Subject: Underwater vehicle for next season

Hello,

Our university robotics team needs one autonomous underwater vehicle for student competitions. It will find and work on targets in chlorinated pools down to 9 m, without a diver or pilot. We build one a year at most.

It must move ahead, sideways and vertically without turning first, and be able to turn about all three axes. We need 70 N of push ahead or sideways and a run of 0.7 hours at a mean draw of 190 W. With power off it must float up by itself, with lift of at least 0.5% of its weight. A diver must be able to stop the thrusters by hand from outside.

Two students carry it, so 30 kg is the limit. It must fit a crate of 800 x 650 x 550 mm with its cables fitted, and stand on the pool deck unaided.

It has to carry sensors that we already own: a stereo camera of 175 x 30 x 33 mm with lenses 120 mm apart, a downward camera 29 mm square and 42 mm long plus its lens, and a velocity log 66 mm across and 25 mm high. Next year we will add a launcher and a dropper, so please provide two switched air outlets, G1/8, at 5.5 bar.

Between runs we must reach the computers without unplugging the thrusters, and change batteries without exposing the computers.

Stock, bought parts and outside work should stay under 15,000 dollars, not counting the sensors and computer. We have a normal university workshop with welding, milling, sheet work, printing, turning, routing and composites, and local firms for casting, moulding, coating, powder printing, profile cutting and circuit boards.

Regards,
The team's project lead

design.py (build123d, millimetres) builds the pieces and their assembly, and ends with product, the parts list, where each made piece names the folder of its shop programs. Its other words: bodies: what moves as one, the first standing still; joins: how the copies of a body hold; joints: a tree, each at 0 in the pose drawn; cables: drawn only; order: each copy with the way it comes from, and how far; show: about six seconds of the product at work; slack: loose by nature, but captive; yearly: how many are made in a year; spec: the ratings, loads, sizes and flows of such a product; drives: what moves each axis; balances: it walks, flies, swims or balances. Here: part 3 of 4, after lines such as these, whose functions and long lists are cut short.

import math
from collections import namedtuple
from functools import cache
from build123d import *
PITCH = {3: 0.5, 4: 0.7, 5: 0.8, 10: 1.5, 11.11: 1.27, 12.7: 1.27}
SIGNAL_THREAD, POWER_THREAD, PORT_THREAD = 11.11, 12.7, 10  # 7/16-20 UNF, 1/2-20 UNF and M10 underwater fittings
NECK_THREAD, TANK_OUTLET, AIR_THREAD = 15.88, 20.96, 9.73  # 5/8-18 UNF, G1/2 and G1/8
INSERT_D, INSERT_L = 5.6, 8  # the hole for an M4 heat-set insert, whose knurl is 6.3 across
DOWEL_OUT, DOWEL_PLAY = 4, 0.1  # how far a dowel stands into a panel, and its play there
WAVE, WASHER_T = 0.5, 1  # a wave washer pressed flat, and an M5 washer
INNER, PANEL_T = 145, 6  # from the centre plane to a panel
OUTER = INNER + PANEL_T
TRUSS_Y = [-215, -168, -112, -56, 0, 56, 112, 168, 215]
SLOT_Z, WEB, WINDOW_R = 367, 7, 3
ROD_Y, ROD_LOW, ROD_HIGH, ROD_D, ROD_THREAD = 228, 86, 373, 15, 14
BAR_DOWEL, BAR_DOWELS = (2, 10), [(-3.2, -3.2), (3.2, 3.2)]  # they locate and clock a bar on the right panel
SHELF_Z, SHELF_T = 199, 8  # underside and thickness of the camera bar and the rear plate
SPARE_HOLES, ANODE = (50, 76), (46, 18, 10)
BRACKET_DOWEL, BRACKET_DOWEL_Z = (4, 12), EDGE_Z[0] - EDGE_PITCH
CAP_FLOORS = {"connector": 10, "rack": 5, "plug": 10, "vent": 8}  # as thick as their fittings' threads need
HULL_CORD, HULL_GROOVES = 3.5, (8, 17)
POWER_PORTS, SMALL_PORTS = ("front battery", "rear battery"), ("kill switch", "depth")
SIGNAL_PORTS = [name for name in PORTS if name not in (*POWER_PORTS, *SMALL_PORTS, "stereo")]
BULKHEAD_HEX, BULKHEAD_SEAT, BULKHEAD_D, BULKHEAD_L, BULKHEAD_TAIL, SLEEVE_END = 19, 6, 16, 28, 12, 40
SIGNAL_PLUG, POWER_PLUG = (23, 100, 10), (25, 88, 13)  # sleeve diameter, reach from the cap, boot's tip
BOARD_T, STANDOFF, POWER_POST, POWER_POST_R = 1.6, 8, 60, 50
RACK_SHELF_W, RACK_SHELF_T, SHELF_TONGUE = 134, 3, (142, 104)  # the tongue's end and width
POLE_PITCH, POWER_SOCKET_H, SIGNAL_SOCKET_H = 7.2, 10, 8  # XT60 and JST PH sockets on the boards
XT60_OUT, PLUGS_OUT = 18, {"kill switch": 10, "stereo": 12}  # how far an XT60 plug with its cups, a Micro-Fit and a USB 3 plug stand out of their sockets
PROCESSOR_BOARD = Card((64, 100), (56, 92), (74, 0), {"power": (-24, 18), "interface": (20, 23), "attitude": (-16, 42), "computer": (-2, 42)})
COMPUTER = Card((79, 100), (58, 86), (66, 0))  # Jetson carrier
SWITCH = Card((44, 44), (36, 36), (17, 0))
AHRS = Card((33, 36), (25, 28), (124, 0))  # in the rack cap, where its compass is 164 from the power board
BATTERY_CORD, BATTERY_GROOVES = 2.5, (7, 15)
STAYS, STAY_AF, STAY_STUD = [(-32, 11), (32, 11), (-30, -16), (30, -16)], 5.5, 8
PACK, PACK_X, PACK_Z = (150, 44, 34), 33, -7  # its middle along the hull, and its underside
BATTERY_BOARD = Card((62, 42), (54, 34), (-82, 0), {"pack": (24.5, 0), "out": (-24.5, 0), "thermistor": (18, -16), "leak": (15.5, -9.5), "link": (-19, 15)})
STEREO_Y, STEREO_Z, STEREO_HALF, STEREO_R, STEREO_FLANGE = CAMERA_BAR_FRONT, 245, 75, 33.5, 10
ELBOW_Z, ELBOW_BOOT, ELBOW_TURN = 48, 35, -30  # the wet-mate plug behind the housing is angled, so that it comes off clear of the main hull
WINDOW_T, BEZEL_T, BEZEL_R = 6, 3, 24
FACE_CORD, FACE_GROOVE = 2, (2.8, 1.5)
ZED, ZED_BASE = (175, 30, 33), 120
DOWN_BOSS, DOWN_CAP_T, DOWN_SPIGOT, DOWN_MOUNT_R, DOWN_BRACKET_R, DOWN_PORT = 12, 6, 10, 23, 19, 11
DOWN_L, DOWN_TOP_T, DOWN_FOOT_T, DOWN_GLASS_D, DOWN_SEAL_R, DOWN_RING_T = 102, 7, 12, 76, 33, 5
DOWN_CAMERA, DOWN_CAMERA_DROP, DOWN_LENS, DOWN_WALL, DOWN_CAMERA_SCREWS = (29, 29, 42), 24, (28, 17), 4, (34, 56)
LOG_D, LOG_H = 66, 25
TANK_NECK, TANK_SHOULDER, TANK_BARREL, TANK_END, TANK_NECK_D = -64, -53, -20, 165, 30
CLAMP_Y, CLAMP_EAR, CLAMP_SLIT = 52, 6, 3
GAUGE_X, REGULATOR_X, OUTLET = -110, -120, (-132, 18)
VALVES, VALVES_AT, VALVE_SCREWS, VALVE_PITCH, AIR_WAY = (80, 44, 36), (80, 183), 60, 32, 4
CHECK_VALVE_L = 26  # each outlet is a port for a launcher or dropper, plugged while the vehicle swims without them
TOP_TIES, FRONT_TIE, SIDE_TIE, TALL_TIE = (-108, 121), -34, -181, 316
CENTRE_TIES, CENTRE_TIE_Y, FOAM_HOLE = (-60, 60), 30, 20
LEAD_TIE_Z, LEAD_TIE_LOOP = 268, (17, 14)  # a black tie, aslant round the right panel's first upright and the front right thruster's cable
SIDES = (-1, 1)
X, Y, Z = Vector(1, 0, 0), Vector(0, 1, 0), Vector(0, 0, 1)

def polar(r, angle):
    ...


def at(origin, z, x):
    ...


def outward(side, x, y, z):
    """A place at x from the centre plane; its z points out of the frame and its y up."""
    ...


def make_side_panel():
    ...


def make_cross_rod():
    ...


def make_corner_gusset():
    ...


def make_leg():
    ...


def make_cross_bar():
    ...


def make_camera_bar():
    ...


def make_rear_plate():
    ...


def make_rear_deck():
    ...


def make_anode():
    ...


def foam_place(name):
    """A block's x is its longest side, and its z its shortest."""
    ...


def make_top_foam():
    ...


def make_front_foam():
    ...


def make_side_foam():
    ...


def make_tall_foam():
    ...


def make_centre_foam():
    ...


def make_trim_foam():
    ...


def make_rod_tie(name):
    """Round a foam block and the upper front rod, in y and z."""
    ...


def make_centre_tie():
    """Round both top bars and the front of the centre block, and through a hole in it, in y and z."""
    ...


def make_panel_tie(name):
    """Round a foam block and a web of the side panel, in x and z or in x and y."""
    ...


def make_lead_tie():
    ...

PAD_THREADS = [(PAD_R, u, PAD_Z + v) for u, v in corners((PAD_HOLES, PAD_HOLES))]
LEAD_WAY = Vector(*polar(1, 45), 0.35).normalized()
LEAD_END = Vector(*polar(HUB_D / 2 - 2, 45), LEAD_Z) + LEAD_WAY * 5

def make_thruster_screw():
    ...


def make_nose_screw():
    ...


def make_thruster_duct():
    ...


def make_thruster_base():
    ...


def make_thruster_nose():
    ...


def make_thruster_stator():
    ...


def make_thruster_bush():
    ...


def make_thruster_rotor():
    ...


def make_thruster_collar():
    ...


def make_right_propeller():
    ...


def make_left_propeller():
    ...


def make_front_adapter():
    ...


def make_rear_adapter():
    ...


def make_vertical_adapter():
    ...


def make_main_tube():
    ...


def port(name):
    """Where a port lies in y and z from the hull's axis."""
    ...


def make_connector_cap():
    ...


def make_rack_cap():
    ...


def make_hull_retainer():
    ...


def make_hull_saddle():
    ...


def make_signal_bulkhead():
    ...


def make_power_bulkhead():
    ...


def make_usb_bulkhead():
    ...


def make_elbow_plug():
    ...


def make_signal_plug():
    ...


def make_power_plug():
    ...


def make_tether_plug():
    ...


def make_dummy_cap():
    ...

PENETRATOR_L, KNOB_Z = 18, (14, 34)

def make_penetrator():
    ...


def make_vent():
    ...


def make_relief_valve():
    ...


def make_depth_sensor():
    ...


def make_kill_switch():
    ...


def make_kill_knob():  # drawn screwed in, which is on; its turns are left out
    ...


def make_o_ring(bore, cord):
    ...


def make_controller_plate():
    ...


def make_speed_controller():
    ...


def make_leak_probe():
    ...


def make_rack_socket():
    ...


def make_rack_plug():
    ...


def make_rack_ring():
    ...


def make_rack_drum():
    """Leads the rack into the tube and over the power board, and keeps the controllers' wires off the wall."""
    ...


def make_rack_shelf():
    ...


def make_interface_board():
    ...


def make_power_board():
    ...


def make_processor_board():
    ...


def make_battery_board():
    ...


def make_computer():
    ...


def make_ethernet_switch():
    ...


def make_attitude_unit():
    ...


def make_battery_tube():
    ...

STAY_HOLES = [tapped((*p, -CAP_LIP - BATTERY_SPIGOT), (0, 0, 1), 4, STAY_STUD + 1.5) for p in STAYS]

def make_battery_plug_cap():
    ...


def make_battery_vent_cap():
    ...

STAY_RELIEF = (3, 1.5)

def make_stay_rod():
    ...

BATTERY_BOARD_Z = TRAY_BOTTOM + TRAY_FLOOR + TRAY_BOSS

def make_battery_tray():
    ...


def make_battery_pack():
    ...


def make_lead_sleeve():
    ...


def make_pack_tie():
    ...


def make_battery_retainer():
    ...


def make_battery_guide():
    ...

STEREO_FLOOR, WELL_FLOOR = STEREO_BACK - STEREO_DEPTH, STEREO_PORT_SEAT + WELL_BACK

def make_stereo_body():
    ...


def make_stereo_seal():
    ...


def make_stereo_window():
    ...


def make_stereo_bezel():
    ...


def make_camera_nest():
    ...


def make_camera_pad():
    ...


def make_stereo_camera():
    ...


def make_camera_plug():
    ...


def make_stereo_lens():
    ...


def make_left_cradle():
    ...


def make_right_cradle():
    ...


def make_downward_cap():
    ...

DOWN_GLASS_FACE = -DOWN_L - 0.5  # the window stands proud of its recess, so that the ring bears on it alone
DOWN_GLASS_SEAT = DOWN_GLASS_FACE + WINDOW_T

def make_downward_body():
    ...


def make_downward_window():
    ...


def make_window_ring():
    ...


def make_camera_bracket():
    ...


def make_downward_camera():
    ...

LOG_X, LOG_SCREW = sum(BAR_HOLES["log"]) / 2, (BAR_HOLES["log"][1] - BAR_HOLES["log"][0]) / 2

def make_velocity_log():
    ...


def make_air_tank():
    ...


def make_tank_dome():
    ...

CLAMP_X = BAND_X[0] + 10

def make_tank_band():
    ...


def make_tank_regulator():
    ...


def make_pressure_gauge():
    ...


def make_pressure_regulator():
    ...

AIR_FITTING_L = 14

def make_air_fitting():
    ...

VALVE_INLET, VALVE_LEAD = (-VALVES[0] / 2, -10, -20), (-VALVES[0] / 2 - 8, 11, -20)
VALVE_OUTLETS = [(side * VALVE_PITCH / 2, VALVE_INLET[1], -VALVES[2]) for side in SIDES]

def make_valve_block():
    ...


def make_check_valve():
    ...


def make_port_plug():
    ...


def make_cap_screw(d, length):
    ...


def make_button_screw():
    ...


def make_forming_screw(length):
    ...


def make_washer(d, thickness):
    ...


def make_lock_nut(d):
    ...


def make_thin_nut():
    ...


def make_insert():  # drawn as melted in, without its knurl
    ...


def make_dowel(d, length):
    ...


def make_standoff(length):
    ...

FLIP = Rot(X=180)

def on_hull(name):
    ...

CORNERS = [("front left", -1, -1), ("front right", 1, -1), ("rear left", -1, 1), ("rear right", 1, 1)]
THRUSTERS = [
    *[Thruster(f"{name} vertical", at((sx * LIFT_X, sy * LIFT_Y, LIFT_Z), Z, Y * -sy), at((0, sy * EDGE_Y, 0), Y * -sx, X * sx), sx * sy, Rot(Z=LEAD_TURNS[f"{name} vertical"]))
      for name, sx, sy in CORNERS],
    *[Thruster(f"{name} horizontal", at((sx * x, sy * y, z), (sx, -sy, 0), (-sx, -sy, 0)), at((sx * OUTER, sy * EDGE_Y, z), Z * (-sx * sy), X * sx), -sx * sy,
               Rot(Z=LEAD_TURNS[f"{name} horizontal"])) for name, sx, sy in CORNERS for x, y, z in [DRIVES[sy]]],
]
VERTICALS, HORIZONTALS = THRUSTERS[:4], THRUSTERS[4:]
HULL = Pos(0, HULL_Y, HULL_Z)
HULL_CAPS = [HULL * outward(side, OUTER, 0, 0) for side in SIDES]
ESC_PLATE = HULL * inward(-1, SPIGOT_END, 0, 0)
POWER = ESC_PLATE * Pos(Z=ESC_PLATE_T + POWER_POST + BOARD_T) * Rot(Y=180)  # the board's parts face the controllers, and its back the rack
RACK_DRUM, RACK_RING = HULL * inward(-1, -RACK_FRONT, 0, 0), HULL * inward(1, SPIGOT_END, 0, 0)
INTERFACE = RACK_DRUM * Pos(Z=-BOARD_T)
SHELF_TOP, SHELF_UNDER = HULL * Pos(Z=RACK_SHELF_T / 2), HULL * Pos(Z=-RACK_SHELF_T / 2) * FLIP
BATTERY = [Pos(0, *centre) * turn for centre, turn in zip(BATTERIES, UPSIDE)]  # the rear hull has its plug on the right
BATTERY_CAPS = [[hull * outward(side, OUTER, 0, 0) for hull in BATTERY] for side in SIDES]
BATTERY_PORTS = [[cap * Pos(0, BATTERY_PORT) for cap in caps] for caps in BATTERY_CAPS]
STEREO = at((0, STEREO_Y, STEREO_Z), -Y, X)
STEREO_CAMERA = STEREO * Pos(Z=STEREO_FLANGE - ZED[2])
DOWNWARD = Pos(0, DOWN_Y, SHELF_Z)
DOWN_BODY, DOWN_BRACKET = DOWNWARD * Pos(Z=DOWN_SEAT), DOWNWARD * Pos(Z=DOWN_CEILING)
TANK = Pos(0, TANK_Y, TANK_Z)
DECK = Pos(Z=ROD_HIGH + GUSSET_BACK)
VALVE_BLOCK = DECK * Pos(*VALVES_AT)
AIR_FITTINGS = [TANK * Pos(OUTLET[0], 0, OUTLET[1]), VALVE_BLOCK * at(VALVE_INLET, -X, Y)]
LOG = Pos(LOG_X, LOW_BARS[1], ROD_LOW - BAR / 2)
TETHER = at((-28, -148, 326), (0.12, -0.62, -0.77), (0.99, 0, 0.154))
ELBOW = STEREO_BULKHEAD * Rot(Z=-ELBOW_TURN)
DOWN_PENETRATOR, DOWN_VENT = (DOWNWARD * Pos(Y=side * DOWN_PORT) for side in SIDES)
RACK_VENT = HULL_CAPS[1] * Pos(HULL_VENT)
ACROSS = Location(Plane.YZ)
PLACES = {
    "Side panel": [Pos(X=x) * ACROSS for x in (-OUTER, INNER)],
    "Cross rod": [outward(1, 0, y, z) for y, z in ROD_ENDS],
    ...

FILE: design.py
WASHERS = {  # under the screws of legs, deck and adapters; wave washers keep them tight as it creeps, and against the thrusters' shaking
    "Leg screw": ("Leg washer", WASHER_T), "Adapter bolt": ("Adapter washer", WASHER_T), "Deck screw": ("Deck washer", WAVE),
    **{f"{name} screw": (f"{name} washer", WAVE) for name in ("Vertical pad", "Horizontal pad")},
}
PLACES |= {name: [seat * Pos(Z=thickness) for seat in PLACES[washer]] for name, (washer, thickness) in WASHERS.items()}


def copies(name, piece):
    return [place * piece for place in PLACES[name]]


def each_thruster(piece, thrusters=THRUSTERS):
    return [t.place * piece for t in thrusters]


if __name__ == "__main__":
    screw, insert, forming_screw = make_cap_screw, make_insert(), make_forming_screw(9.5)
    base, vertical_adapter, front_adapter, rear_adapter = make_thruster_base(), make_vertical_adapter(), make_front_adapter(), make_rear_adapter()
    battery_tube, plug_cap, vent_cap = make_battery_tube(), make_battery_plug_cap(), make_battery_vent_cap()
    tray, pack, battery_board = make_battery_tray(), make_battery_pack(), make_battery_board()
    lens, air_fitting, top_tie = make_stereo_lens(), make_air_fitting(), make_rod_tie("top")
    assembly = Compound(children=[
        *copies("Side panel", make_side_panel()),  # Side panel
        *copies("Cross rod", make_cross_rod()),  # Cross rod
        *copies("Corner gusset", make_corner_gusset()),  # Corner gusset
        *copies("Cross bar", make_cross_bar()),  # Cross bar
        *copies("Bar dowel", make_dowel(*BAR_DOWEL)),  # Bar dowel
        Pos(Z=SHELF_Z) * make_camera_bar(),  # Camera bar-1
        Pos(Z=SHELF_Z) * make_rear_plate(),  # Rear plate-1
        DECK * make_rear_deck(),  # Rear deck-1
        *copies("Leg", make_leg()),  # Leg
        outward(1, OUTER, sum(SPARE_HOLES) / 2, ROD_LOW - 3) * make_anode(),  # Anode-1
        *copies("Upper rod screw", screw(5, 16)),  # Upper rod screw
        *copies("Lower rod screw", make_button_screw()),  # Lower rod screw
        *copies("Bar screw", screw(4, 16)),  # Bar screw
        *copies("Leg screw", screw(5, 35)),  # Leg screw
        *copies("Leg washer", make_washer(5, WASHER_T)),  # Leg washer
        *copies("Deck screw", screw(4, 16)),  # Deck screw
        *copies("Deck washer", make_washer(4, WAVE)),  # Deck washer
        *copies("Anode screw", screw(4, 16)),  # Anode screw
        *each_thruster(make_thruster_duct()),  # Thruster duct
        *[t.place * t.lead * base for t in THRUSTERS],  # Thruster base
        *each_thruster(make_thruster_nose()),  # Thruster nose
        *each_thruster(make_thruster_stator()),  # Thruster stator
        *each_thruster(make_thruster_rotor()),  # Thruster rotor
        *each_thruster(make_thruster_collar()),  # Thruster collar

        *each_thruster(make_right_propeller(), [t for t in THRUSTERS if t.hand > 0]),  # Right propeller
        *each_thruster(make_left_propeller(), [t for t in THRUSTERS if t.hand < 0]),  # Left propeller
        *copies("Thruster bush", make_thruster_bush()),  # Thruster bush
        *copies("Thruster screw", make_thruster_screw()),  # Thruster screw
        *copies("Thruster nose screw", make_nose_screw()),  # Thruster nose screw
        *[t.adapter * vertical_adapter for t in VERTICALS],  # Vertical adapter
        *[t.adapter * front_adapter for t in HORIZONTALS[:2]],  # Front adapter
        *[t.adapter * rear_adapter for t in HORIZONTALS[2:]],  # Rear adapter
        *copies("Vertical pad washer", make_washer(3, WAVE)),  # Vertical pad washer
        *copies("Horizontal pad washer", make_washer(3, WAVE)),  # Horizontal pad washer
        *copies("Vertical adapter insert", insert),  # Vertical adapter insert
        *copies("Vertical adapter dowel", make_dowel(*BRACKET_DOWEL)),  # Vertical adapter dowel
        *copies("Adapter washer", make_washer(5, WASHER_T)),  # Adapter washer
        *copies("Vertical pad screw", screw(3, 30)),  # Vertical pad screw
        *copies("Horizontal pad screw", screw(3, 14)),  # Horizontal pad screw
        *copies("Vertical adapter screw", screw(4, 14)),  # Vertical adapter screw
        *copies("Adapter bolt", screw(5, 22)),  # Adapter bolt
        *copies("Adapter nut", make_lock_nut(5)),  # Adapter nut
        HULL * ACROSS * make_main_tube(),  # Main tube-1
        HULL_CAPS[0] * make_connector_cap(),  # Connector cap-1
        HULL_CAPS[1] * make_rack_cap(),  # Rack cap-1
        *copies("Hull O-ring", make_o_ring(147, HULL_CORD)),  # Hull O-ring
        *copies("Hull retainer", make_hull_retainer()),  # Hull retainer
        *copies("Hull saddle", make_hull_saddle()),  # Hull saddle
        *copies("Saddle screw", screw(4, 16)),  # Saddle screw
        *copies("Retainer ring screw", screw(4, 12)),  # Retainer ring screw
        *copies("Connector cap screw", screw(4, 12)),  # Connector cap screw
        *copies("Rack cap screw", screw(4, 12)),  # Rack cap screw
        *copies("Signal bulkhead", make_signal_bulkhead()),  # Signal bulkhead
        *copies("Signal bulkhead", make_signal_plug()),  # Signal plug
        *copies("USB bulkhead", make_usb_bulkhead()),  # USB bulkhead
        on_hull("stereo") * make_signal_plug(),  # USB plug-1
        ELBOW * make_elbow_plug(),  # USB elbow plug-1
        *copies("Power bulkhead", make_power_bulkhead()),  # Power bulkhead
        *copies("Power bulkhead", make_power_plug()),  # Power plug
        *copies("Vent", make_vent()),  # Vent
        RACK_VENT * Pos(Z=-CAP_FLOORS["rack"]) * FLIP * make_thin_nut(),  # Vent nut-1
        *copies("Relief valve", make_relief_valve()),  # Relief valve
        *copies("Leak probe", make_leak_probe()),  # Leak probe
        on_hull("depth") * make_depth_sensor(),  # Depth sensor-1
        on_hull("kill switch") * make_kill_switch(),  # Kill switch-1
        on_hull("kill switch") * make_kill_knob(),  # Kill switch knob-1
        TETHER * make_tether_plug(),  # Tether plug-1
        TETHER * make_dummy_cap(),  # Tether plug cap-1
        ESC_PLATE * make_controller_plate(),  # Controller plate-1
        *copies("Controller plate screw", screw(3, 10)),  # Controller plate screw
        *copies("Speed controller", make_speed_controller()),  # Speed controller
        *copies("Power board post", make_standoff(POWER_POST)),  # Power board post
        POWER * make_power_board(),  # Power board-1
        *copies("Power board screw", screw(3, 6)),  # Power board screw
        POWER * Rot(Y=180) * make_rack_socket(),  # Rack socket-1
        INTERFACE * make_rack_plug(),  # Rack plug-1
        INTERFACE * make_interface_board(),  # Interface board-1
        *copies("Interface screw", forming_screw),  # Interface screw
        RACK_DRUM * make_rack_drum(),  # Rack drum-1
        RACK_RING * make_rack_ring(),  # Rack ring-1
        *copies("Rack ring screw", screw(3, 20)),  # Rack ring screw
        HULL * Pos(Z=-RACK_SHELF_T / 2) * make_rack_shelf(),  # Rack shelf-1
        *copies("Shelf screw", make_forming_screw(13)),  # Shelf screw
        *copies("Standoff", make_standoff(STANDOFF)),  # Standoff
        *copies("Board screw", screw(3, 6)),  # Board screw
        SHELF_TOP * Pos(*COMPUTER.at, STANDOFF) * make_computer(),  # Computer-1
        SHELF_UNDER * Pos(*SWITCH.at, STANDOFF) * make_ethernet_switch(),  # Ethernet switch-1
        SHELF_UNDER * Pos(*AHRS.at) * make_attitude_unit(),  # Attitude unit-1
        *copies("Attitude unit screw", screw(3, 10)),  # Attitude unit screw
        SHELF_UNDER * Pos(*PROCESSOR_BOARD.at, STANDOFF) * make_processor_board(),  # Processor board-1
        *[hull * ACROSS * battery_tube for hull in BATTERY],  # Battery tube
        *[cap * plug_cap for cap in BATTERY_CAPS[0]],  # Battery plug cap
        *[cap * vent_cap for cap in BATTERY_CAPS[1]],  # Battery vent cap
        *copies("Battery O-ring", make_o_ring(79, BATTERY_CORD)),  # Battery O-ring
        *copies("Stay rod", make_stay_rod()),  # Stay rod
        *[hull * tray for hull in BATTERY],  # Battery tray
        *copies("Tray screw", screw(3, 10)),  # Tray screw
        *[hull * Pos(PACK_X - 0.15, 0, PACK_Z) * pack for hull in BATTERY],  # Battery pack
        *copies("Lead sleeve", make_lead_sleeve()),  # Lead sleeve
        *copies("Pack tie", make_pack_tie()),  # Pack tie
        *[hull * Pos(*BATTERY_BOARD.at, BATTERY_BOARD_Z) * battery_board for hull in BATTERY],  # Battery board
        *copies("Battery board screw", forming_screw),  # Battery board screw
        *copies("Battery guide", make_battery_guide()),  # Battery guide
        *copies("Battery retainer", make_battery_retainer()),  # Battery retainer
        *copies("Guide screw", screw(4, 16)),  # Guide screw
        *copies("Retainer screw", screw(4, 14)),  # Retainer screw
        STEREO * make_stereo_body(),  # Stereo body-1
        STEREO * Pos(Z=STEREO_FLOOR) * make_camera_nest(),  # Camera nest-1
        *copies("Camera pad", make_camera_pad()),  # Camera pad
        STEREO_CAMERA * make_stereo_camera(),  # Stereo camera-1
        *copies("Camera plug", make_camera_plug()),  # Camera plug
        *[STEREO_CAMERA * Pos(side * ZED_BASE / 2, 0, ZED[2] - 4) * lens for side in SIDES],  # Stereo lens
        STEREO * Pos(Z=STEREO_FLANGE - FACE_GROOVE[1] / 2) * make_stereo_seal(),  # Stereo O-ring-1
        STEREO * Pos(Z=STEREO_FLANGE) * make_stereo_window(),  # Stereo window-1
        STEREO * Pos(Z=STEREO_FLANGE + WINDOW_T) * make_stereo_bezel(),  # Stereo bezel-1
        *copies("Bezel screw", screw(3, 16)),  # Bezel screw
        STEREO * make_left_cradle(),  # Left cradle-1
        STEREO * make_right_cradle(),  # Right cradle-1
        *copies("Stereo mount screw", screw(3, 10)),  # Stereo mount screw
        *copies("Cradle bolt", screw(4, 22)),  # Cradle bolt
        *copies("Cradle nut", make_lock_nut(4)),  # Cradle nut
        *copies("Cradle insert", insert),  # Cradle insert
        *copies("Cradle screw", screw(4, 16)),  # Cradle screw
        DOWN_PENETRATOR * make_penetrator(),  # Penetrator-1
        DOWNWARD * make_downward_cap(),  # Downward cap-1
        DOWN_BODY * Pos(Z=-DOWN_SPIGOT / 2) * make_o_ring(53, FACE_CORD),  # Downward cap O-ring-1
        DOWN_BODY * make_downward_body(),  # Downward body-1
        DOWN_BODY * Pos(Z=DOWN_GLASS_SEAT + FACE_GROOVE[1] / 2) * make_o_ring(64, FACE_CORD),  # Downward window O-ring-1
        DOWN_BODY * Pos(Z=DOWN_GLASS_FACE) * make_downward_window(),  # Downward window-1
        DOWN_BODY * Pos(Z=DOWN_GLASS_FACE - DOWN_RING_T) * make_window_ring(),  # Window ring-1
        DOWN_BRACKET * make_camera_bracket(),  # Camera bracket-1
        DOWN_BRACKET * make_downward_camera(),  # Downward camera-1
        *copies("Downward mount screw", screw(4, 16)),  # Downward mount screw
        *copies("Downward flange screw", screw(3, 12)),  # Downward flange screw
        *copies("Bracket screw", screw(3, 10)),  # Bracket screw
        *copies("Camera screw", screw(3, 8)),  # Camera screw
        LOG * make_velocity_log(),  # Velocity log-1
        *copies("Log screw", screw(4, 16)),  # Log screw
        TANK * make_air_tank(),  # Air tank-1
        TANK * make_tank_dome(),  # Tank dome-1
        TANK * make_tank_band(),  # Tank band-1
        TANK * Pos(CLAMP_X, CLAMP_Y, CLAMP_EAR + CLAMP_SLIT / 2) * screw(4, 22),  # Clamp bolt-1
        TANK * Pos(CLAMP_X, CLAMP_Y, -CLAMP_EAR - CLAMP_SLIT / 2) * FLIP * make_lock_nut(4),  # Clamp nut-1
        *copies("Holder insert", insert),  # Holder insert
        *copies("Holder screw", screw(4, 20)),  # Holder screw
        TANK * make_tank_regulator(),  # Tank regulator-1
        TANK * at((GAUGE_X, -16, 0), -Y, X) * make_pressure_gauge(),  # Pressure gauge-1
        TANK * make_pressure_regulator(),  # Pressure regulator-1
        *[place * air_fitting for place in AIR_FITTINGS],  # Air fitting
        VALVE_BLOCK * make_valve_block(),  # Valve block-1
        *copies("Check valve", make_check_valve()),  # Check valve
        *copies("Port plug", make_port_plug()),  # Port plug
        foam_place("top") * make_top_foam(),  # Top foam-1
        foam_place("front") * make_front_foam(),  # Front foam-1
        foam_place("side") * make_side_foam(),  # Side foam-1
        foam_place("tall") * make_tall_foam(),  # Tall foam-1
        foam_place("centre") * make_centre_foam(),  # Centre foam-1
        foam_place("trim") * make_trim_foam(),  # Trim foam-1
        *[Pos(X=x) * ACROSS * make_centre_tie() for x in CENTRE_TIES],  # Centre foam tie
        *[Pos(X=x) * ACROSS * top_tie for x in TOP_TIES],  # Top foam tie
        Pos(X=FRONT_TIE) * ACROSS * make_rod_tie("front"),  # Front foam tie-1
        at((0, SIDE_TIE, 0), -Y, X) * make_panel_tie("side"),  # Side foam tie-1
        Pos(Z=TALL_TIE) * make_panel_tie("tall"),  # Tall foam tie-1
        at((INNER + PANEL_T / 2, TRUSS_Y[1] - WEB / 2, LEAD_TIE_Z), X + Z, Y) * make_lead_tie(),  # Lead tie-1
    ])


# ---------------------------------------------------------------- the product

ALUMINIUM, STAINLESS = "aluminium 6061-T6", "stainless steel 316"
BARE, RED, BLACK = "aluminium", "#c8281e anodised aluminium", "#1d1e21 anodised aluminium"
CRIMSON, MAROON, ORANGE, YELLOW, DARK, PINK = "#b5173a plastic", "#8a2a2e plastic", "#e2493b plastic", "#e6c419 plastic", "#1c1c22 plastic", "#d9aec0 plastic"
T200 = "Blue Robotics T200 thruster, sensorless brushless motor 14.8 V 350 W, 50 N"
ZED_2 = "ZED 2 stereo camera, USB-C, 5 V 2 W"
LIPO = "lithium polymer battery 4S 14.8 V 5 Ah 30C, with balance lead and 100k thermistor"
KILL = "kill switch M10, rotary, 300 m, 24 V 5 A"
TETHER_END = "wet-mate in-line tether plug, 8 pins, with dummy cap"


def made(name, material, finish, **more):
    return {name: {"folder": name.lower().replace(" ", "_"), "material": material, "finish": finish, **more}}


def bought(name, what, material, finish, grams, *threads, **more):
    return {name: {"bought": what, "material": material, "finish": finish, "grams": grams, **({"threads": list(threads)} if threads else {}), **more}}


def standard(what, *names, finish="stainless steel", material=STAINLESS):
    return {name: {"bought": what, "finish": finish, "material": material} for name in names}


def thread(male, d, start, along, length, pitch=None):
    return {"male": male, "d": d, "pitch": pitch or PITCH[d], "from": list(start), "to": list(Vector(start) + along * length)}


def hull_fitting(d=PORT_THREAD):
    return thread(True, d, (0, 0, 0), -Z, BULKHEAD_TAIL)


def sleeve_thread(male):
    return thread(male, BULKHEAD_D, (0, 0, BULKHEAD_SEAT + 4), Z, 12, 1.5)


def standoff_threads(length):
    return thread(True, 3, (0, 0, 0), -Z, 6), thread(False, 3, (0, 0, length), -Z, 6)


def heat_set_insert(name):
    return bought(name, "heat-set insert M4 x 8, knurled 6.3 for a 5.6 hole", "brass C360", "brass", 1.1, thread(False, 4, (0, 0, 0), -Z, INSERT_L))


def seal(name, size):
    return standard(f"ORING {size}", name, finish="black rubber", material="rubber NBR")


def cable_tie(name, length, chained=False, finish="#f0e4e6 plastic"):
    return bought(name, f"cable tie 4.8 x {length}, nylon, 220 N" + ", two in a chain" * chained, "PA6", finish, 2, flexible=True)


PIECES = {
    **made("Side panel", ALUMINIUM, BARE), **made("Cross rod", ALUMINIUM, BARE), **made("Corner gusset", ALUMINIUM, BARE),
    **made("Cross bar", ALUMINIUM, RED), **made("Camera bar", ALUMINIUM, RED), **made("Rear plate", ALUMINIUM, RED),
    **made("Rear deck", "PA12", ORANGE), **made("Leg", "PETG", DARK),
    **made("Vertical adapter", "PETG", DARK), **made("Front adapter", "PA12", YELLOW), **made("Rear adapter", "PA12", YELLOW),
    **made("Main tube", "acrylic", "clear"), **made("Connector cap", ALUMINIUM, "#3c403c anodised aluminium"), **made("Rack cap", ALUMINIUM, BLACK),
    **made("Hull retainer", ALUMINIUM, "#a8392f anodised aluminium"), **made("Hull saddle", "PETG", YELLOW),
    **made("Controller plate", ALUMINIUM, BARE), **made("Rack drum", "PETG", MAROON), **made("Rack ring", "PETG", MAROON), **made("Rack shelf", ALUMINIUM, BARE),
    **made("Interface board", "FR4", "green"), **made("Power board", "FR4", "green"), **made("Processor board", "FR4", "green"), **made("Battery board", "FR4", "green"),
    **made("Battery tube", "acrylic", "clear"), **made("Battery vent cap", ALUMINIUM, RED),
    **made("Battery plug cap", ALUMINIUM, RED, threads=[thread(False, 4, h.at, Z, h.thread_depth) for h in STAY_HOLES]),
    **made("Stay rod", STAINLESS, "stainless steel", threads=[thread(True, 4, (0, 0, -STAY_STUD), Z, STAY_STUD - STAY_RELIEF[1])]),
    **made("Battery tray", "PETG", "white plastic"), **made("Battery guide", "PETG", ORANGE), **made("Battery retainer", "PETG", CRIMSON),
    **made("Stereo body", ALUMINIUM, BLACK), **made("Stereo window", "acrylic", "clear"), **made("Stereo bezel", ALUMINIUM, BLACK), **made("Camera nest", "PETG", DARK),
    **made("Left cradle", "PETG", CRIMSON), **made("Right cradle", "PETG", CRIMSON),
    **made("Downward cap", ALUMINIUM, RED), **made("Downward body", ALUMINIUM, BLACK), **made("Downward window", "acrylic", "clear"),
    **made("Window ring", ALUMINIUM, RED), **made("Camera bracket", "PETG", DARK),
    **made("Tank dome", "PETG", CRIMSON), **made("Tank band", "PETG", ORANGE),
    **made("Top foam", "foam", PINK), **made("Front foam", "foam", PINK), **made("Side foam", "foam", PINK), **made("Tall foam", "foam", PINK),
    **made("Centre foam", "foam", PINK), **made("Trim foam", "foam", PINK),

    **bought("Thruster duct", T200, "PC", DARK, 112, *[thread(False, 3, p, -X, 7.5) for p in PAD_THREADS]),
    **bought("Thruster base", T200, "PC", DARK, 24), **bought("Thruster nose", T200, "PC", DARK, 18),
    **bought("Thruster stator", T200, "electrical steel M270-35A", "#3f7a4a paint", 75),
    **bought("Thruster rotor", T200, STAINLESS, "stainless steel", 90), **bought("Thruster collar", T200, STAINLESS, "stainless steel", 3),
    **bought("Thruster bush", T200, "acetal (POM)", "#d8d0a8 plastic", 0.3),
    **bought("Right propeller", T200, "PC", "#4f8fe6 plastic", 13), **bought("Left propeller", T200, "PC", "#4f8fe6 plastic", 13),
    **bought("Thruster screw", T200, STAINLESS, "stainless steel", 0.5), **bought("Thruster nose screw", T200, STAINLESS, "stainless steel", 1),
    **bought("Speed controller", "brushless speed controller 7-26 V 30 A, reversing, with XT60 lead and keyed motor socket", "FR4", "#2b4fa8 plastic", 16),
    **bought("Signal bulkhead", "wet-mate bulkhead connector 7/16-20, up to 8 pins, 30 A on 3", STAINLESS, "#9c8f68 metal", 40, hull_fitting(SIGNAL_THREAD), sleeve_thread(True)),
    **bought("Signal plug", "wet-mate cable plug with locking sleeve, up to 8 pins, 30 A on 3", "rubber CR", "black rubber", 42, sleeve_thread(False)),
    **bought("USB bulkhead", "wet-mate bulkhead connector 7/16-20 for USB 3, 9 pins, with a USB-C socket in its tail", STAINLESS, "#9c8f68 metal", 40, hull_fitting(SIGNAL_THREAD), sleeve_thread(True)),
    **bought("USB plug", "wet-mate cable plug with locking sleeve for USB 3, 9 pins with shielded pairs", "rubber CR", "black rubber", 42, sleeve_thread(False)),
    **bought("USB elbow plug", "right-angle wet-mate cable plug with locking sleeve for USB 3, 9 pins with shielded pairs", "rubber CR", "black rubber", 26, sleeve_thread(False)),
    **bought("Power bulkhead", "wet-mate bulkhead connector 1/2-20, 2 pins of 60 A and 2 signal pins", STAINLESS, "#9c8f68 metal", 46, hull_fitting(POWER_THREAD), sleeve_thread(True)),
    **bought("Power plug", "wet-mate cable plug with locking sleeve, 2 pins of 60 A and 2 signal pins", "rubber CR", "black rubber", 50, sleeve_thread(False)),
    **bought("Tether plug", TETHER_END, STAINLESS, "stainless steel", 20), **bought("Tether plug cap", TETHER_END, "acetal (POM)", DARK, 16),
    **bought("Penetrator", "potted cable penetrator M10 with O-ring", ALUMINIUM, BLACK, 11, hull_fitting()),
    **bought("Vent", "enclosure vent and plug M10 with O-rings", ALUMINIUM, BLACK, 10, hull_fitting()),
    **bought("Relief valve", "pressure relief valve M10 with O-rings, opens at 0.8 bar, takes the vacuum test plug", ALUMINIUM, BLACK, 13, hull_fitting()),
    **bought("Leak probe", "self-adhesive leak probe with sponge tip and two-core lead", "FR4", "#2b4fa8 plastic", 0.5),
    **bought("Depth sensor", "depth and temperature sensor M10, 30 bar, I2C 3.3 V", ALUMINIUM, BLACK, 9, hull_fitting()),
    **bought("Kill switch", KILL, ALUMINIUM, BLACK, 12, hull_fitting()), **bought("Kill switch knob", KILL, ALUMINIUM, RED, 10),
    **bought("Rack socket", "polarised blind-mate board socket, 4 x 14 contacts at 2 mm, 2 A each, 5 Gbit/s", "PBT-GF30 V0", DARK, 12),
    **bought("Rack plug", "polarised blind-mate board plug with guide pins, 4 x 14 contacts at 2 mm, 2 A each, 5 Gbit/s", "PBT-GF30 V0", DARK, 12),
    **bought("Computer", "Jetson computer module on its carrier with heat sink and fan, 9-19 V 15 W", "FR4", "#24262a paint", 175),
    **bought("Ethernet switch", "Ethernet switch module, 5 ports, 5-60 V 1 W", "FR4", "#20306a paint", 15),
    **bought("Attitude unit", "attitude and heading sensor, serial, 5 V", ALUMINIUM, RED, 15),
    **bought("Battery pack", LIPO, "lithium polymer", "#efe8e4 plastic", 490), **bought("Lead sleeve", LIPO, "PA6", "#2f46d8 plastic", 1),
    **bought("Stereo camera", ZED_2, ALUMINIUM, "#3a3d38 paint", 158), **bought("Stereo lens", ZED_2, "glass", "#77776c metal", 4),
    **bought("Camera plug", "right-angle USB-C plug, one at each end of a USB 3 lead of 120", "PA6", DARK, 4),
    **bought("Downward camera", "Ethernet camera 1280 x 1024 with lens, 9-24 V 3 W", ALUMINIUM, BLACK, 110,
             *[thread(False, 3, (0, DOWN_CAMERA[1] / 2, -drop), -Y, 5) for drop in DOWN_CAMERA_SCREWS]),
    **bought("Velocity log", "Doppler velocity log sensor, sealed to 300 m, 10-30 V 4 W", STAINLESS, DARK, 170, *[thread(False, 4, (side * LOG_SCREW, 0, 0), -Z, 8) for side in SIDES]),
    **bought("Air tank", "aluminium air tank 0.6 l, 200 bar, neck 5/8-18", ALUMINIUM, "#16181c paint", 800, thread(False, NECK_THREAD, (TANK_NECK, 0, 0), X, 18, 1.411)),
    **bought("Tank regulator", "tank regulator 200 to 55 bar with fill nipple and burst disc", STAINLESS, "nickel", 170,
             thread(True, NECK_THREAD, (TANK_NECK, 0, 0), X, 16, 1.411), thread(True, TANK_OUTLET, (REGULATOR_X, 0, 0), -X, 8, 1.814), thread(False, AIR_THREAD, (GAUGE_X, -16, 0), Y, 8, 0.907)),
    **bought("Pressure gauge", "pressure gauge 28, 0 to 400 bar, G1/8 behind", STAINLESS, "chrome", 25, thread(True, AIR_THREAD, (0, 0, 0), -Z, 7, 0.907)),
    **bought("Pressure regulator", "adjustable air regulator 55 to 5.5 bar with shut-off and relief valve", ALUMINIUM, "#33363c paint", 210,
             thread(False, TANK_OUTLET, (REGULATOR_X, 0, 0), -X, 8.5, 1.814), thread(False, AIR_THREAD, (OUTLET[0], 0, OUTLET[1]), -Z, 7, 0.907)),
    **bought("Air fitting", "push-in pneumatic fitting G1/8, 6 mm tube, short, 10 bar", "brass C360", "brass", 13, thread(True, AIR_THREAD, (0, 0, 0), -Z, 6, 0.907)),
    **bought("Valve block", "potted solenoid valve block, two 3/2 valves, 12-17 V 2 W, sealed", "acetal (POM)", DARK, 240,
             thread(False, AIR_THREAD, VALVE_INLET, X, 8, 0.907), *[thread(False, AIR_THREAD, outlet, Z, 8, 0.907) for outlet in VALVE_OUTLETS],
             *[thread(False, 4, (side * VALVE_SCREWS / 2, 0, 0), -Z, 9) for side in SIDES]),
    **bought("Check valve", "pneumatic check valve G1/8, male to female, 10 bar", "brass C360", "nickel", 24,
             thread(True, AIR_THREAD, (0, 0, 0), -Z, 6, 0.907), thread(False, AIR_THREAD, (0, 0, CHECK_VALVE_L), -Z, 8, 0.907)),
    **bought("Port plug", "blanking plug G1/8 with hexagon head and seal, 10 bar", "brass C360", "nickel", 8, thread(True, AIR_THREAD, (0, 0, 0), -Z, 6, 0.907)),
    **bought("Anode", "sacrificial zinc anode 46 x 18 x 10", "zinc", "zinc", 55),
    **bought("Standoff", "male-female hexagon standoff M3 x 8 + 6, 5.5 across flats, brass", "brass C360", "brass", 1.7, *standoff_threads(STANDOFF)),
    **bought("Power board post", "male-female hexagon standoff M3 x 60 + 6, 5.5 across flats, aluminium", ALUMINIUM, BARE, 4.2, *standoff_threads(POWER_POST)),
    **heat_set_insert("Cradle insert"), **heat_set_insert("Holder insert"), **heat_set_insert("Vertical adapter insert"),
    **bought("Camera pad", "self-adhesive foam pad 20 x 3", "foam", "black rubber", 0.2),
    **bought("Stereo O-ring", "O-ring 139 x 2, nitrile", "rubber NBR", "black rubber", 1.7),
    **seal("Hull O-ring", "147x3.5"), **seal("Battery O-ring", "79x2.5"), **seal("Downward cap O-ring", "53x2"), **seal("Downward window O-ring", "64x2"),
    **cable_tie("Top foam tie", 160, True), **cable_tie("Front foam tie", 300), **cable_tie("Side foam tie", 200, True), **cable_tie("Tall foam tie", 370), **cable_tie("Pack tie", 250),
    **cable_tie("Centre foam tie", 370), **cable_tie("Lead tie", 120, finish=DARK),

    **standard("ISO4762 M5x16", "Upper rod screw"), **standard("ISO7380 M5x16", "Lower rod screw"),
    **standard("ISO4762 M5x22", "Adapter bolt"), **standard("ISO4762 M5x35", "Leg screw"),
    **standard("ISO4762 M4x12", "Retainer ring screw", "Connector cap screw", "Rack cap screw"), **standard("ISO4762 M4x14", "Retainer screw", "Vertical adapter screw"),
    **standard("ISO4762 M4x16", "Bar screw", "Deck screw", "Anode screw", "Saddle screw", "Guide screw", "Cradle screw", "Downward mount screw", "Log screw"),
    **standard("ISO4762 M4x20", "Holder screw"), **standard("ISO4762 M4x22", "Cradle bolt", "Clamp bolt"),
    **standard("ISO4762 M3x6", "Board screw", "Power board screw"), **standard("ISO4762 M3x8", "Camera screw"),
    **standard("ISO4762 M3x10", "Controller plate screw", "Attitude unit screw", "Tray screw", "Bracket screw", "Stereo mount screw"),
    **standard("ISO4762 M3x12", "Downward flange screw"), **standard("ISO4762 M3x14", "Horizontal pad screw"), **standard("ISO4762 M3x16", "Bezel screw"),
    **standard("ISO4762 M3x20", "Rack ring screw"), **standard("ISO4762 M3x30", "Vertical pad screw"),
    **standard("TAPPING 2.9x9.5", "Interface screw", "Battery board screw"), **standard("TAPPING 2.9x13", "Shelf screw"),
    **standard("ISO7089 M5", "Leg washer", "Adapter washer"), **standard("DIN137 M4", "Deck washer"),
    **standard("DIN137 M3", "Vertical pad washer", "Horizontal pad washer"),
    **standard("ISO7040 M5", "Adapter nut"), **standard("ISO10511 M4", "Cradle nut", "Clamp nut"), **standard("ISO4035 M10", "Vent nut"),
    **standard("ISO2338 2x10", "Bar dowel"), **standard("ISO2338 4x12", "Vertical adapter dowel"),
}


def names(name, first=1, last=None):
    return [f"{name}-{k}" for k in range(first, (last or len(PLACES[name])) + 1)]


def way(place, local=Z):
    return [round(v, 4) for v in (place * Pos(local)).position - place.position]


def put(which, direction, travel):
    return {"put": [which] if isinstance(which, str) else which, "from": list(direction), "travel": travel}


def driven(name, first=1, last=None, travel=40, places=None):
    """Steps that bring the copies in along their own axes, after their washers."""
    steps, washers = {}, driven(WASHERS[name][0], first, last, travel) if name in WASHERS else []
    for copy, place in zip(names(name, first, last or len(places or PLACES[name])), (places or PLACES[name])[first - 1:]):
        steps.setdefault(tuple(way(place)), []).append(copy)
    return washers + [put(which, direction, travel) for direction, which in steps.items()]


def group(name, steps, direction, travel):
    return [{"group": name, "steps": steps}, put("@" + name, direction, travel)]


def ringed(which):
    return {"put": which, "in_place": "opened"}


def propeller(k):
    hand = THRUSTERS[k].hand
    return f"{'Right' if hand > 0 else 'Left'} propeller-{sum(t.hand == hand for t in THRUSTERS[:k + 1])}"


def rotor(k):
    return [f"Thruster rotor-{k + 1}", f"Thruster collar-{k + 1}", propeller(k)]


def bracket_number(k):
    """The panel's fittings for a vertical thruster are counted side by side, not end by end."""
    return 2 * (k % 2) + k // 2 + 1


def thruster_steps(k):
    """One thruster is screwed to its adapter on the bench; the two then go onto the frame."""
    t, n, kind = THRUSTERS[k], k % 4, "Vertical" if k < 4 else "Horizontal"
    (_, side, end), m = CORNERS[n], bracket_number(n)
    unit = [f"Thruster {part}-{k + 1}" for part in ("duct", "base", "nose", "stator")] + rotor(k)
    unit += names("Thruster bush", 2 * k + 1, 2 * k + 2) + names("Thruster screw", 4 * k + 1, 4 * k + 4) + names("Thruster nose screw", 2 * k + 1, 2 * k + 2)
    adapter = f"Vertical adapter-{n + 1}" if k < 4 else f"{'Front' if n < 2 else 'Rear'} adapter-{n % 2 + 1}"
    steps = [{"put": unit}, put(adapter, way(t.place, X), 30), *driven(f"{kind} pad screw", 4 * n + 1, 4 * n + 4)]
    if k >= 4:
        return [*group(t.name + " thruster", steps, X * side, 80), *driven("Adapter bolt", 2 * m - 1, 2 * m), *driven("Adapter nut", 2 * m - 1, 2 * m)]
    steps += driven("Vertical adapter insert", 2 * m - 1, 2 * m) + driven("Vertical adapter dowel", m, m)
    return [{"group": t.name + " thruster", "steps": steps}, {"put": [f"@{t.name} thruster"], "path": [[-side * (DOWEL_OUT + 1), 0, 0], [0, end * 80, 0]]},
            *driven("Vertical adapter screw", 2 * m - 1, 2 * m)]


def battery_steps(k):
    n, four, along = k + 1, (4 * k + 1, 4 * k + 4), way(BATTERY[k], X)
    tray = [{"put": [f"Battery tray-{n}"]}, put(f"Battery board-{n}", Z, 70), *driven("Battery board screw", *four, 70),
            put([f"Battery pack-{n}", *names("Lead sleeve", 2 * k + 1, 2 * k + 2)], Z, 60), {"put": names("Pack tie", 2 * k + 1, 2 * k + 2), "in_place": "tied"}]
    lid = [{"put": [f"Battery vent cap-{n}"]}, ringed(names("Battery O-ring", 4 * k + 3, 4 * k + 4)), *driven("Relief valve", n, n)]
    return group(f"battery hull {n}", [
        {"put": [f"Battery plug cap-{n}"]}, ringed(names("Battery O-ring", 4 * k + 1, 4 * k + 2)), *driven("Power bulkhead", n + 2, n + 2), *driven("Leak probe", n + 1, n + 1),
        *driven("Stay rod", *four), *group(f"battery tray {n}", tray, along, 240), *driven("Tray screw", *four), put(f"Battery tube-{n}", along, 290), *group(f"battery lid {n}", lid, along, 40),
    ], way(BATTERY[k], -X), 340)


RACK_STEPS = [
    {"put": ["Rack cap-1"]}, ringed(names("Hull O-ring", 3, 4)), *driven("Vent", 1, 1), put("Vent nut-1", -X, 20), put("Rack ring-1", -X, 30), *driven("Rack ring screw"),
    *group("shelf", [
        {"put": ["Rack shelf-1"]}, *driven("Standoff"), put("Attitude unit-1", -Z, 30), *driven("Attitude unit screw"),
        put("Computer-1", Z, 30), put(["Ethernet switch-1", "Processor board-1"], -Z, 30), *driven("Board screw"),
    ], -X, 80),
    *group("rack front", [{"put": ["Rack drum-1"]}, *group("interface", [{"put": ["Interface board-1"]}, put("Rack plug-1", -X, 20)], -X, 40), *driven("Interface screw")], -X, 110),
    *driven("Shelf screw", travel=70),
]
HULL_STEPS = [
    {"put": ["Connector cap-1"]}, ringed(names("Hull O-ring", 1, 2)), *driven("Signal bulkhead"), *driven("Power bulkhead", 1, 2),
    put("USB bulkhead-1", -X, 30), put("Depth sensor-1", -X, 30), put(["Kill switch-1", "Kill switch knob-1"], -X, 30),
    put("Controller plate-1", X, 30), *driven("Controller plate screw"), *driven("Speed controller"), *driven("Leak probe", 1, 1), *driven("Power board post"),
    # The inner leads are plugged while the board is held off on their loops, and the controllers' leads at its rim once it is screwed down
    *group("power board", [{"put": ["Power board-1"]}, put("Rack socket-1", X, 20)], X, 70), *driven("Power board screw"),
    put("Main tube-1", X, 290), *group("rack", RACK_STEPS, X, 260),
]
STEREO_STEPS = [
    {"put": ["Stereo body-1"]}, put(["USB bulkhead-2", "Vent-2"], Y, 30), put("Camera nest-1", -Y, 50), *driven("Camera pad"), put("Camera plug-2", -Y, 60),
    *group("camera", [{"put": ["Stereo camera-1", "Stereo lens-1", "Stereo lens-2"]}, put("Camera plug-1", Y, 20)], -Y, 50),
    put("Stereo O-ring-1", -Y, 10), put("Stereo window-1", -Y, 20), put("Stereo bezel-1", -Y, 20), *driven("Bezel screw"),
    put("Left cradle-1", -X, 60), put("Right cradle-1", X, 60), *driven("Stereo mount screw"), *driven("Cradle insert"),
]
DOWNWARD_STEPS = [
    {"put": ["Downward cap-1"]}, ringed(["Downward cap O-ring-1"]), put(["Penetrator-1", "Vent-3"], Z, 30),
    put("Camera bracket-1", -Z, 30), *driven("Bracket screw"), put("Downward camera-1", -Y, 40), *driven("Camera screw"),
    put("Downward body-1", -Z, 110), put("Downward window O-ring-1", -Z, 20), put("Downward window-1", -Z, 20), put("Window ring-1", -Z, 20), *driven("Downward flange screw"),
]
AIR_STEPS = [
    {"put": ["Air tank-1"]}, put("Tank dome-1", -X, 80), put("Tank band-1", X, 70), *driven("Holder insert"), put("Clamp bolt-1", Z, 30), put("Clamp nut-1", -Z, 20),
    put("Tank regulator-1", -X, 30), put("Pressure gauge-1", -Y, 20), put("Pressure regulator-1", -X, 20), put("Air fitting-1", Z, 20),
]


def panel_steps(n):
    """A side panel takes its saddles and guides, and at each end a leg and two gussets."""
    two, four, inside = (2 * n - 1, 2 * n), (4 * n - 3, 4 * n), X * -SIDES[n - 1]
    steps = [{"put": [f"Side panel-{n}"]}, *driven("Hull saddle", *two), *driven("Saddle screw", *four), *driven("Battery guide", *two), *driven("Guide screw", *four, 70)]
    for leg in two:
        low, high = 2 * leg - 1, 2 * leg
        steps += [put(f"Leg-{leg}", -inside, 30), put(f"Corner gusset-{low}", inside, 30), *driven("Leg screw", low, high),
                  put(f"Corner gusset-{high}", inside, 30), *driven("Upper rod screw", high, high)]
    return steps


def member_steps():
    """Each rod finds its gusset and each bar, by its dowels, its place on the right panel, and is screwed before the next."""
    steps = []
    for k, (screw, n) in enumerate((("Lower rod screw", 3), ("Upper rod screw", 5), ("Lower rod screw", 4), ("Upper rod screw", 7)), 1):
        steps += [put(f"Cross rod-{k}", -X, 40), *driven(screw, n, n)]
    for k in range(1, 5):
        steps += [*group(f"cross bar {k}", [{"put": [f"Cross bar-{k}"]}, *driven("Bar dowel", 2 * k - 1, 2 * k)], -X, 40), *driven("Bar screw", k + 8, k + 8)]
    return steps + [put("Camera bar-1", -X, 40), *driven("Bar screw", 13, 14), put("Rear plate-1", -X, 40), *driven("Bar screw", 15, 16)]


def plug_steps():
    """One at a time from the middle outward, so that each sleeve is free on its outer side as it is tightened; all that are undone at the pool stand outermost."""
    plugs = {"stereo": "USB plug-1", **dict(zip(SIGNAL_PORTS, names("Signal plug", 1, len(SIGNAL_PORTS)))), **dict(zip(POWER_PORTS, names("Power plug", 1, 2)))}
    return [put(plugs[name], -X, 40) for name in sorted(plugs, key=lambda name: math.hypot(*port(name)))]

ORDER = [
    *panel_steps(2), *member_steps(), *group("left side", panel_steps(1), -X, 70),
    put(["Upper rod screw-1", "Upper rod screw-3"], -X, 40), *driven("Lower rod screw", 1, 2), *driven("Bar screw", 1, 8), put("Anode-1", X, 20), *driven("Anode screw"),
    put("Velocity log-1", -Z, 30), *driven("Log screw"), *[step for k in range(4, 8) for step in thruster_steps(k)],
    *group("stereo camera", STEREO_STEPS, Z, 30), *driven("Cradle screw"), *driven("Cradle bolt"), *driven("Cradle nut"), *[step for k in range(4) for step in thruster_steps(k)],
    *group("air supply", AIR_STEPS, Z, 80), *driven("Holder screw"), *group("downward camera", DOWNWARD_STEPS, -Z, 30), *driven("Downward mount screw"),
    *group("deck", [{"put": ["Rear deck-1"]}, put("Valve block-1", -Z, 20), *driven("Deck screw", 3, 4), put("Air fitting-2", -X, 20),
                    *driven("Check valve"), *driven("Port plug")], Z, 110), *driven("Deck screw", 1, 2),
    {"put": ["Centre foam-1"], "path": [[0, 0, -8], [0, -420, 0]]}, {"put": names("Centre foam tie", 1, 2), "in_place": "tied"}, put("Trim foam-1", -Z, 240),
    *group("main hull", HULL_STEPS, -X, 340), *driven("Hull retainer"), *driven("Connector cap screw"), *driven("Rack cap screw"), *driven("Retainer ring screw"),
    *battery_steps(0), *battery_steps(1), *driven("Battery retainer"), *driven("Retainer screw"),
    put("USB elbow plug-1", Y, 22), *plug_steps(), *driven("Power plug", 3, 4, places=PLACES["Power bulkhead"]),
    put(["Tether plug-1", "Tether plug cap-1"], -Y, 30), put("Top foam-1", Z, 60), put("Front foam-1", -Y, 60), put(["Side foam-1", "Tall foam-1"], -X, 30),
    {"put": [*names("Top foam tie", 1, 2), "Front foam tie-1", "Side foam tie-1", "Tall foam tie-1", "Lead tie-1"], "in_place": "tied"},
]

JOINS = [
    *[[f"Holder insert-{k + 1}", "Tank dome-1" if k < 2 else "Tank band-1", "press"] for k in range(4)],  # all inserts are knurled and melted in
    *[[copy, f"Vertical adapter-{k + 1}", "press"] for k in range(4) for m in [bracket_number(k)] for copy in names("Vertical adapter insert", 2 * m - 1, 2 * m)],
    *[[f"Vertical adapter dowel-{bracket_number(k)}", f"Vertical adapter-{k + 1}", "glue"] for k in range(4)],  # epoxy, since a printed hole is too coarse for a press fit
    *[[copy, f"Cross bar-{k // 2 + 1}", "press"] for k, copy in enumerate(names("Bar dowel"))],
    ["Cradle insert-1", "Left cradle-1", "press"], ["Cradle insert-2", "Right cradle-1", "press"],
    *[[copy, "Controller plate-1", "glue"] for copy in names("Speed controller")],  # heat-conducting tape, which peels off for a change
    *[[probe, seat, "glue"] for probe, seat in zip(names("Leak probe"), ["Connector cap-1", *names("Battery plug cap", 1, 2)])],  # by their own adhesive backs
    *[[copy, "Camera nest-1", "glue"] for copy in names("Camera pad")],  # by their own adhesive backs
    ["Rack plug-1", "Interface board-1", "solder"], ["Rack socket-1", "Power board-1", "solder"], ["Tank band-1", "Air tank-1", "clamp"],
    *[[f"Pack tie-{k + 1}", f"{other}-{k // 2 + 1}", "tie"] for k in range(4) for other in ("Battery pack", "Battery tray")],
    *[[tie, other, "tie"] for tie in ("Top foam tie-1", "Top foam tie-2") for other in ("Top foam-1", "Cross rod-2")],
    *[[tie, other, "tie"] for tie in names("Centre foam tie", 1, 2) for other in ("Centre foam-1", "Cross bar-3", "Cross bar-4")],
    ["Trim foam-1", "Centre foam-1", "glue"],  # polyurethane; in the water its lift presses the joint shut
    *[["Front foam tie-1", other, "tie"] for other in ("Front foam-1", "Cross rod-2")],
    *[[f"{name} foam tie-1", other, "tie"] for name in ("Side", "Tall") for other in (f"{name} foam-1", "Side panel-1")], ["Lead tie-1", "Side panel-2", "tie"],
]


# ---------------------------------------------------------------- cables

def mouth(place, point=(0, 0, 0), out=Z):
    """Where a lead leaves a part, and which way."""
    return (place * Pos(point)).position, Vector(way(place, out)).normalized()


def cable(d, finish, start, points, end):
    """From one mouth through the points to another; at each point it follows the arc through its neighbours."""
    path = [start[0], *map(Vector, points), end[0]]
    turns = [(b - a).normalized() * (c - b).length + (c - b).normalized() * (b - a).length for a, b, c in zip(path, path[1:], path[2:])]
    ways = [start[1], *turns, -end[1]]
    return {"d": d, "finish": finish, "through": [["frame", [round(v, 2) for v in p], [round(v, 3) for v in w.normalized()]] for p, w in zip(path, ways)]}


def spliced(first, *more):
    """One cable of several lengths."""
    points = [point for length in (first, *more) for point in length["through"]]
    return {**first, "through": [p for k, p in enumerate(points) if not k or p[1] != points[k - 1][1]]}


def arch(d, finish, start, end):
    """A half circle between two mouths that face the same way."""
    return cable(d, finish, start, [(start[0] + end[0]) / 2 + start[1] * (end[0] - start[0]).length / 2], end)


def swan(d, finish, start, end):
    """An S between two mouths that face each other."""
    chord = end[0] - start[0]
    line = cable(d, finish, start, [start[0] + chord / 2], end)
    line["through"][1][2] = [round(v, 3) for v in chord.normalized() * 2 * chord.normalized().dot(start[1]) - start[1]]
    return line


def plug(name):
    return mouth(on_hull(name), (0, 0, (POWER_PLUG if name in POWER_PORTS else SIGNAL_PLUG)[1]), Z + Y * (0.3 if name in RISING else -0.3))


def tail(place, across=0):
    return mouth(place, (across, 0, -BULKHEAD_TAIL), -Z)


def socket(place, centre, pole=0, plus=90, out=0):
    """The back of the plug in a signal socket, or one pole of that in a power socket whose plus lies toward the given angle."""
    u, v = polar(pole * POLE_PITCH / 2, plus)
    return mouth(place, (centre[0] + u, centre[1] + v, BOARD_T + (POWER_SOCKET_H + XT60_OUT if pole else SIGNAL_SOCKET_H + out)))


def plugged(line, out=XT60_OUT):  # the plug's body is left out
    """A wire that runs on straight through its plug to the socket."""
    body, end, along = line["through"][-1]
    return spliced(line, {"through": [[body, [round(v, 2) for v in Vector(end) + Vector(along) * out], along]]})


def within(place, *points):
    return [(place * Pos(p)).position for p in points]


def in_hull(*points):
    return within(HULL, *points)


JACKET, PLUS, MINUS, DATA, WHITE, GREEN = "black rubber", "#c0281e rubber", "#151515 rubber", "#3558b8 plastic", "white plastic", "#2f8a4a plastic"
THRUSTER_CABLE, SIGNAL_CABLE, BATTERY_CABLE, AIR_TUBE, ROPE = 7.5, 7.5, 12, 6, 6
POWER_WIRE, BRANCH_WIRE, MOTOR_WIRE, USB_LEAD, LINK_LEAD, PROBE_LEAD = 4, 3.2, 2, 3.5, 1.8, 1.2  # the first three are 10, 12 and 16 AWG in thin insulation for 150 C
POLES = ((-1, MINUS), (1, PLUS))
RISING, DROOP = ("front battery", "tether", "valves", "stereo"), Z - Y * 0.5  # the plugs' boots bend with their cables
# The other ties that hold the cables to the frame, and so off the propellers, are left out
RUNS = {  # the points that each cable passes, from the connector cap outward, only through windows that pass its plug
    "front battery": [(-273, -101, 210), (-298, -106, 254), (-303, -112, 305), (-291, -116, 352), (-269, -119, 380)],
    "tether": [(-273, -40, 257), (-259, -30, 290), (-203, -27, 298), (-149, -41, 303), (-124, -75, 296), (-108, -96, 312), (-68, -108, 339), (-43, -125, 343)],
    "valves": [(-276, -7, 245), (-272, 24, 267), (-222, 56, 269), (-149, 73, 262), (-116, 104, 271), (-86, 164, 298), (-36, 190, 338)],
    "stereo": [(-281, -46, 226), (-281, -6, 257), (-245, 34, 275), (-199, 46, 280), (-148, 41, 280), (-100, 18, 286), (-62, -22, 286), (-46, -72, 284), (-30, -120, 280)],
    "front left horizontal": [(-283, -75, 171), (-296, -95, 145), (-285, -130, 123), (-257, -175, 126), (-232, -225, 152), (-208, -265, 182), (-219, -310, 202), (-229, -325, 243),
                              (-215, -314, 283), (-178, -280, 299), (-138, -247, 302), (-116, -208, 300), (-121, -168, 279), (-148, -153, 258), (-174, -163, 237),
                              (-186, -192, 212), (-193, -224, 208)],
    "front left vertical": [(-270, -85, 143), (-266, -85, 115), (-236, -84, 96), (-198, -82, 88), (-151, -93, 66), (-109, -140, 80), (-102, -173, 150), (-109, -178, 234),
                            (-128, -200, 287), (-136, -245, 290), (-129, -265, 258), (-131, -264, 227), (-136, -259, 203), (-135, -259, 189)],
    "front right vertical": [(-278, -57, 138), (-273, -54, 113), (-240, -55, 89), (-196, -60, 72), (-151, -74, 61), (-102, -115, 72), (-88, -159, 120), (-67, -186, 174),
                             (1, -207, 193), (69, -221, 192), (122, -240, 188), (156, -248, 175), (172, -262, 150), (160, -298, 130), (125, -337, 132), (78, -335, 138),
                             (43, -303, 144), (47, -271, 162), (55, -266, 166)],
    "front right horizontal": [(-272, -67, 123), (-270, -57, 96), (-241, -51, 74), (-205, -52, 66), (-151, -51, 63), (-106, -22, 70), (-73, 48, 87), (-36, 54, 160),
                               (-10, 32, 235), (0, -20, 281), (22, -92, 287), (50, -128, 281), (101, -155, 273), (148, -159.5, LEAD_TIE_Z), (179, -174, 272), (192, -222, 277)],
    "log": [(-275, -42, 124), (-274, -38, 97), (-241, -37, 77), (-200, -38, 67), (-150, -34, 61), (-69, -1, 68), (10, 21, 73)],
    "rear left horizontal": [(-275, -1, 190), (-287, 7, 162), (-293, 32, 134), (-257, 60, 119), (-214, 85, 116), (-191, 151, 155), (-189, 198, 196), (-194, 225, 226)],
    "rear left vertical": [(-280, -7, 151), (-303, 7, 129), (-295, 17, 93), (-232, -3, 78), (-204, -13, 79), (-151, -13, 66), (-106, 33, 76), (-90, 111, 79),
                           (-62, 188, 101), (-53, 221, 151), (-68, 249, 169)],
    "rear right vertical": [(-276, -28, 149), (-290, -21, 121), (-261, -11, 84), (-206, -10, 69), (-152, -1, 63), (-97, 43, 69), (-31, 110, 85), (22, 190, 106),
                            (45, 221, 151), (67, 249, 169)],
    "rear right horizontal": [(-275, -9, 168), (-275, 7, 151), (-251, 29, 135), (-215, 40, 121), (-187, 25, 92), (-147, 15, 57), (-113, 57, 68), (-88, 73, 132),
                              (0, 78, 180), (60, 122, 250), (106, 144, 275), (148, 153, 279), (178, 178, 294), (196, 222, 303)],
    "downward": [(-273, -18, 121), (-273, -20, 101), (-247, -25, 78), (-202, -30, 73), (-170, -26, 64), (-126, -4, 59), (-88, 44, 84),
                 (-54, 66, 126), (0, 66, 186), (22, 120, 238), (14, 205, 268), (1, 262, 260)],
    "rear battery": [(-268, 16, 167), (-275, 29, 131), (-257, 35, 96), (-210, 27, 59), (-141, 26, 64), (-87, 62, 95), (2, 77, 101), (90, 69, 80),
                     (150, 80, 61), (213, 101, 52), (269, 124, 84), (268, 134, 130)],
    "rope": [(-160, 211, 389), (-170, 230, 371), (-152, 247, 335), (-128, 246, 280), (-140, 244, 190), (-146, 245, 110), (-138, 248, 32), (-130, 212, 3),
             (-100, 184, 3), (-74, 212, 3), (-100, 246, 3), (-106, 285, 3), (-68, 286, 3)],
    "air": [(-154, -10, 484), (-178, 0, 476), (-183, 10, 460), (-174, 20, 441), (-157, 32, 424), (-129, 75, 393), (-110, 136, 371), (-60, 173, 358)],
}
FAR_ENDS = {
    **{t.name: (THRUSTER_CABLE, mouth(t.place * t.lead, LEAD_END, LEAD_WAY)) for t in THRUSTERS},
    **{name: (BATTERY_CABLE, mouth(place, (0, 0, POWER_PLUG[1]), DROOP)) for name, place in zip(POWER_PORTS, BATTERY_PORTS[0])},
    "stereo": (SIGNAL_CABLE, mouth(ELBOW, (-ELBOW_BOOT, 0, ELBOW_Z), -X)), "downward": (SIGNAL_CABLE, mouth(DOWN_PENETRATOR, (0, 0, PENETRATOR_L))),
    "tether": (SIGNAL_CABLE, mouth(TETHER, out=-Z)), "valves": (SIGNAL_CABLE, mouth(VALVE_BLOCK, VALVE_LEAD, -X)), "log": (6, mouth(LOG, (-LOG_D / 2, 0, -8), -X)),
}
WET_CABLES = [
    *[cable(d, JACKET, plug(name), RUNS[name], end) for name, (d, end) in FAR_ENDS.items()],
    cable(AIR_TUBE, "#3fa9f0 plastic", mouth(AIR_FITTINGS[0], (0, 0, AIR_FITTING_L), Z - X), RUNS["air"], mouth(AIR_FITTINGS[1], (0, 0, AIR_FITTING_L))),
    cable(ROPE, "#1f3fb0 rope", (Vector(-INNER + 8, 207, 392), -X), RUNS["rope"], (Vector(-58, 235, ROPE / 2), Y)),  # lifting line, through the rear left eye
]
WET_CABLES[list(FAR_ENDS).index("tether")]["through"][-1][0] = "tether plug"

# Between the connector cap and the power board
ESC_ORDER = ["rear left horizontal", "rear right horizontal", "front left horizontal", "front left vertical",
             "front right horizontal", "front right vertical", "rear right vertical", "rear left vertical"]
MOTOR_ARCH, LOOP_R = 14, 12.5  # the span of a motor lead over the plate's edge; each loop lets the power board come 75 off its posts
LOOPS = {  # where each lead passes the plate, and the height and the bearing of its loop
    "front battery": (-30, 0, 20, 0), "rear battery": (30, 0, 16, 180), "front link": (5, -11, 9, 45), "rear link": (16, -9, 30, 240),
    "kill switch": (-4, 11, 18, 30), "stereo": (-3, -11, 19, 255), "tether": (-19, 21, 24, 45), "downward": (-11, -11, 37, 195), "log": (2, -23, 32, 180),
    "valves": (7, 7, 7, 90), "depth": (-13, 9, 9, 255), "leak": (9, -8, 30, 225),
}
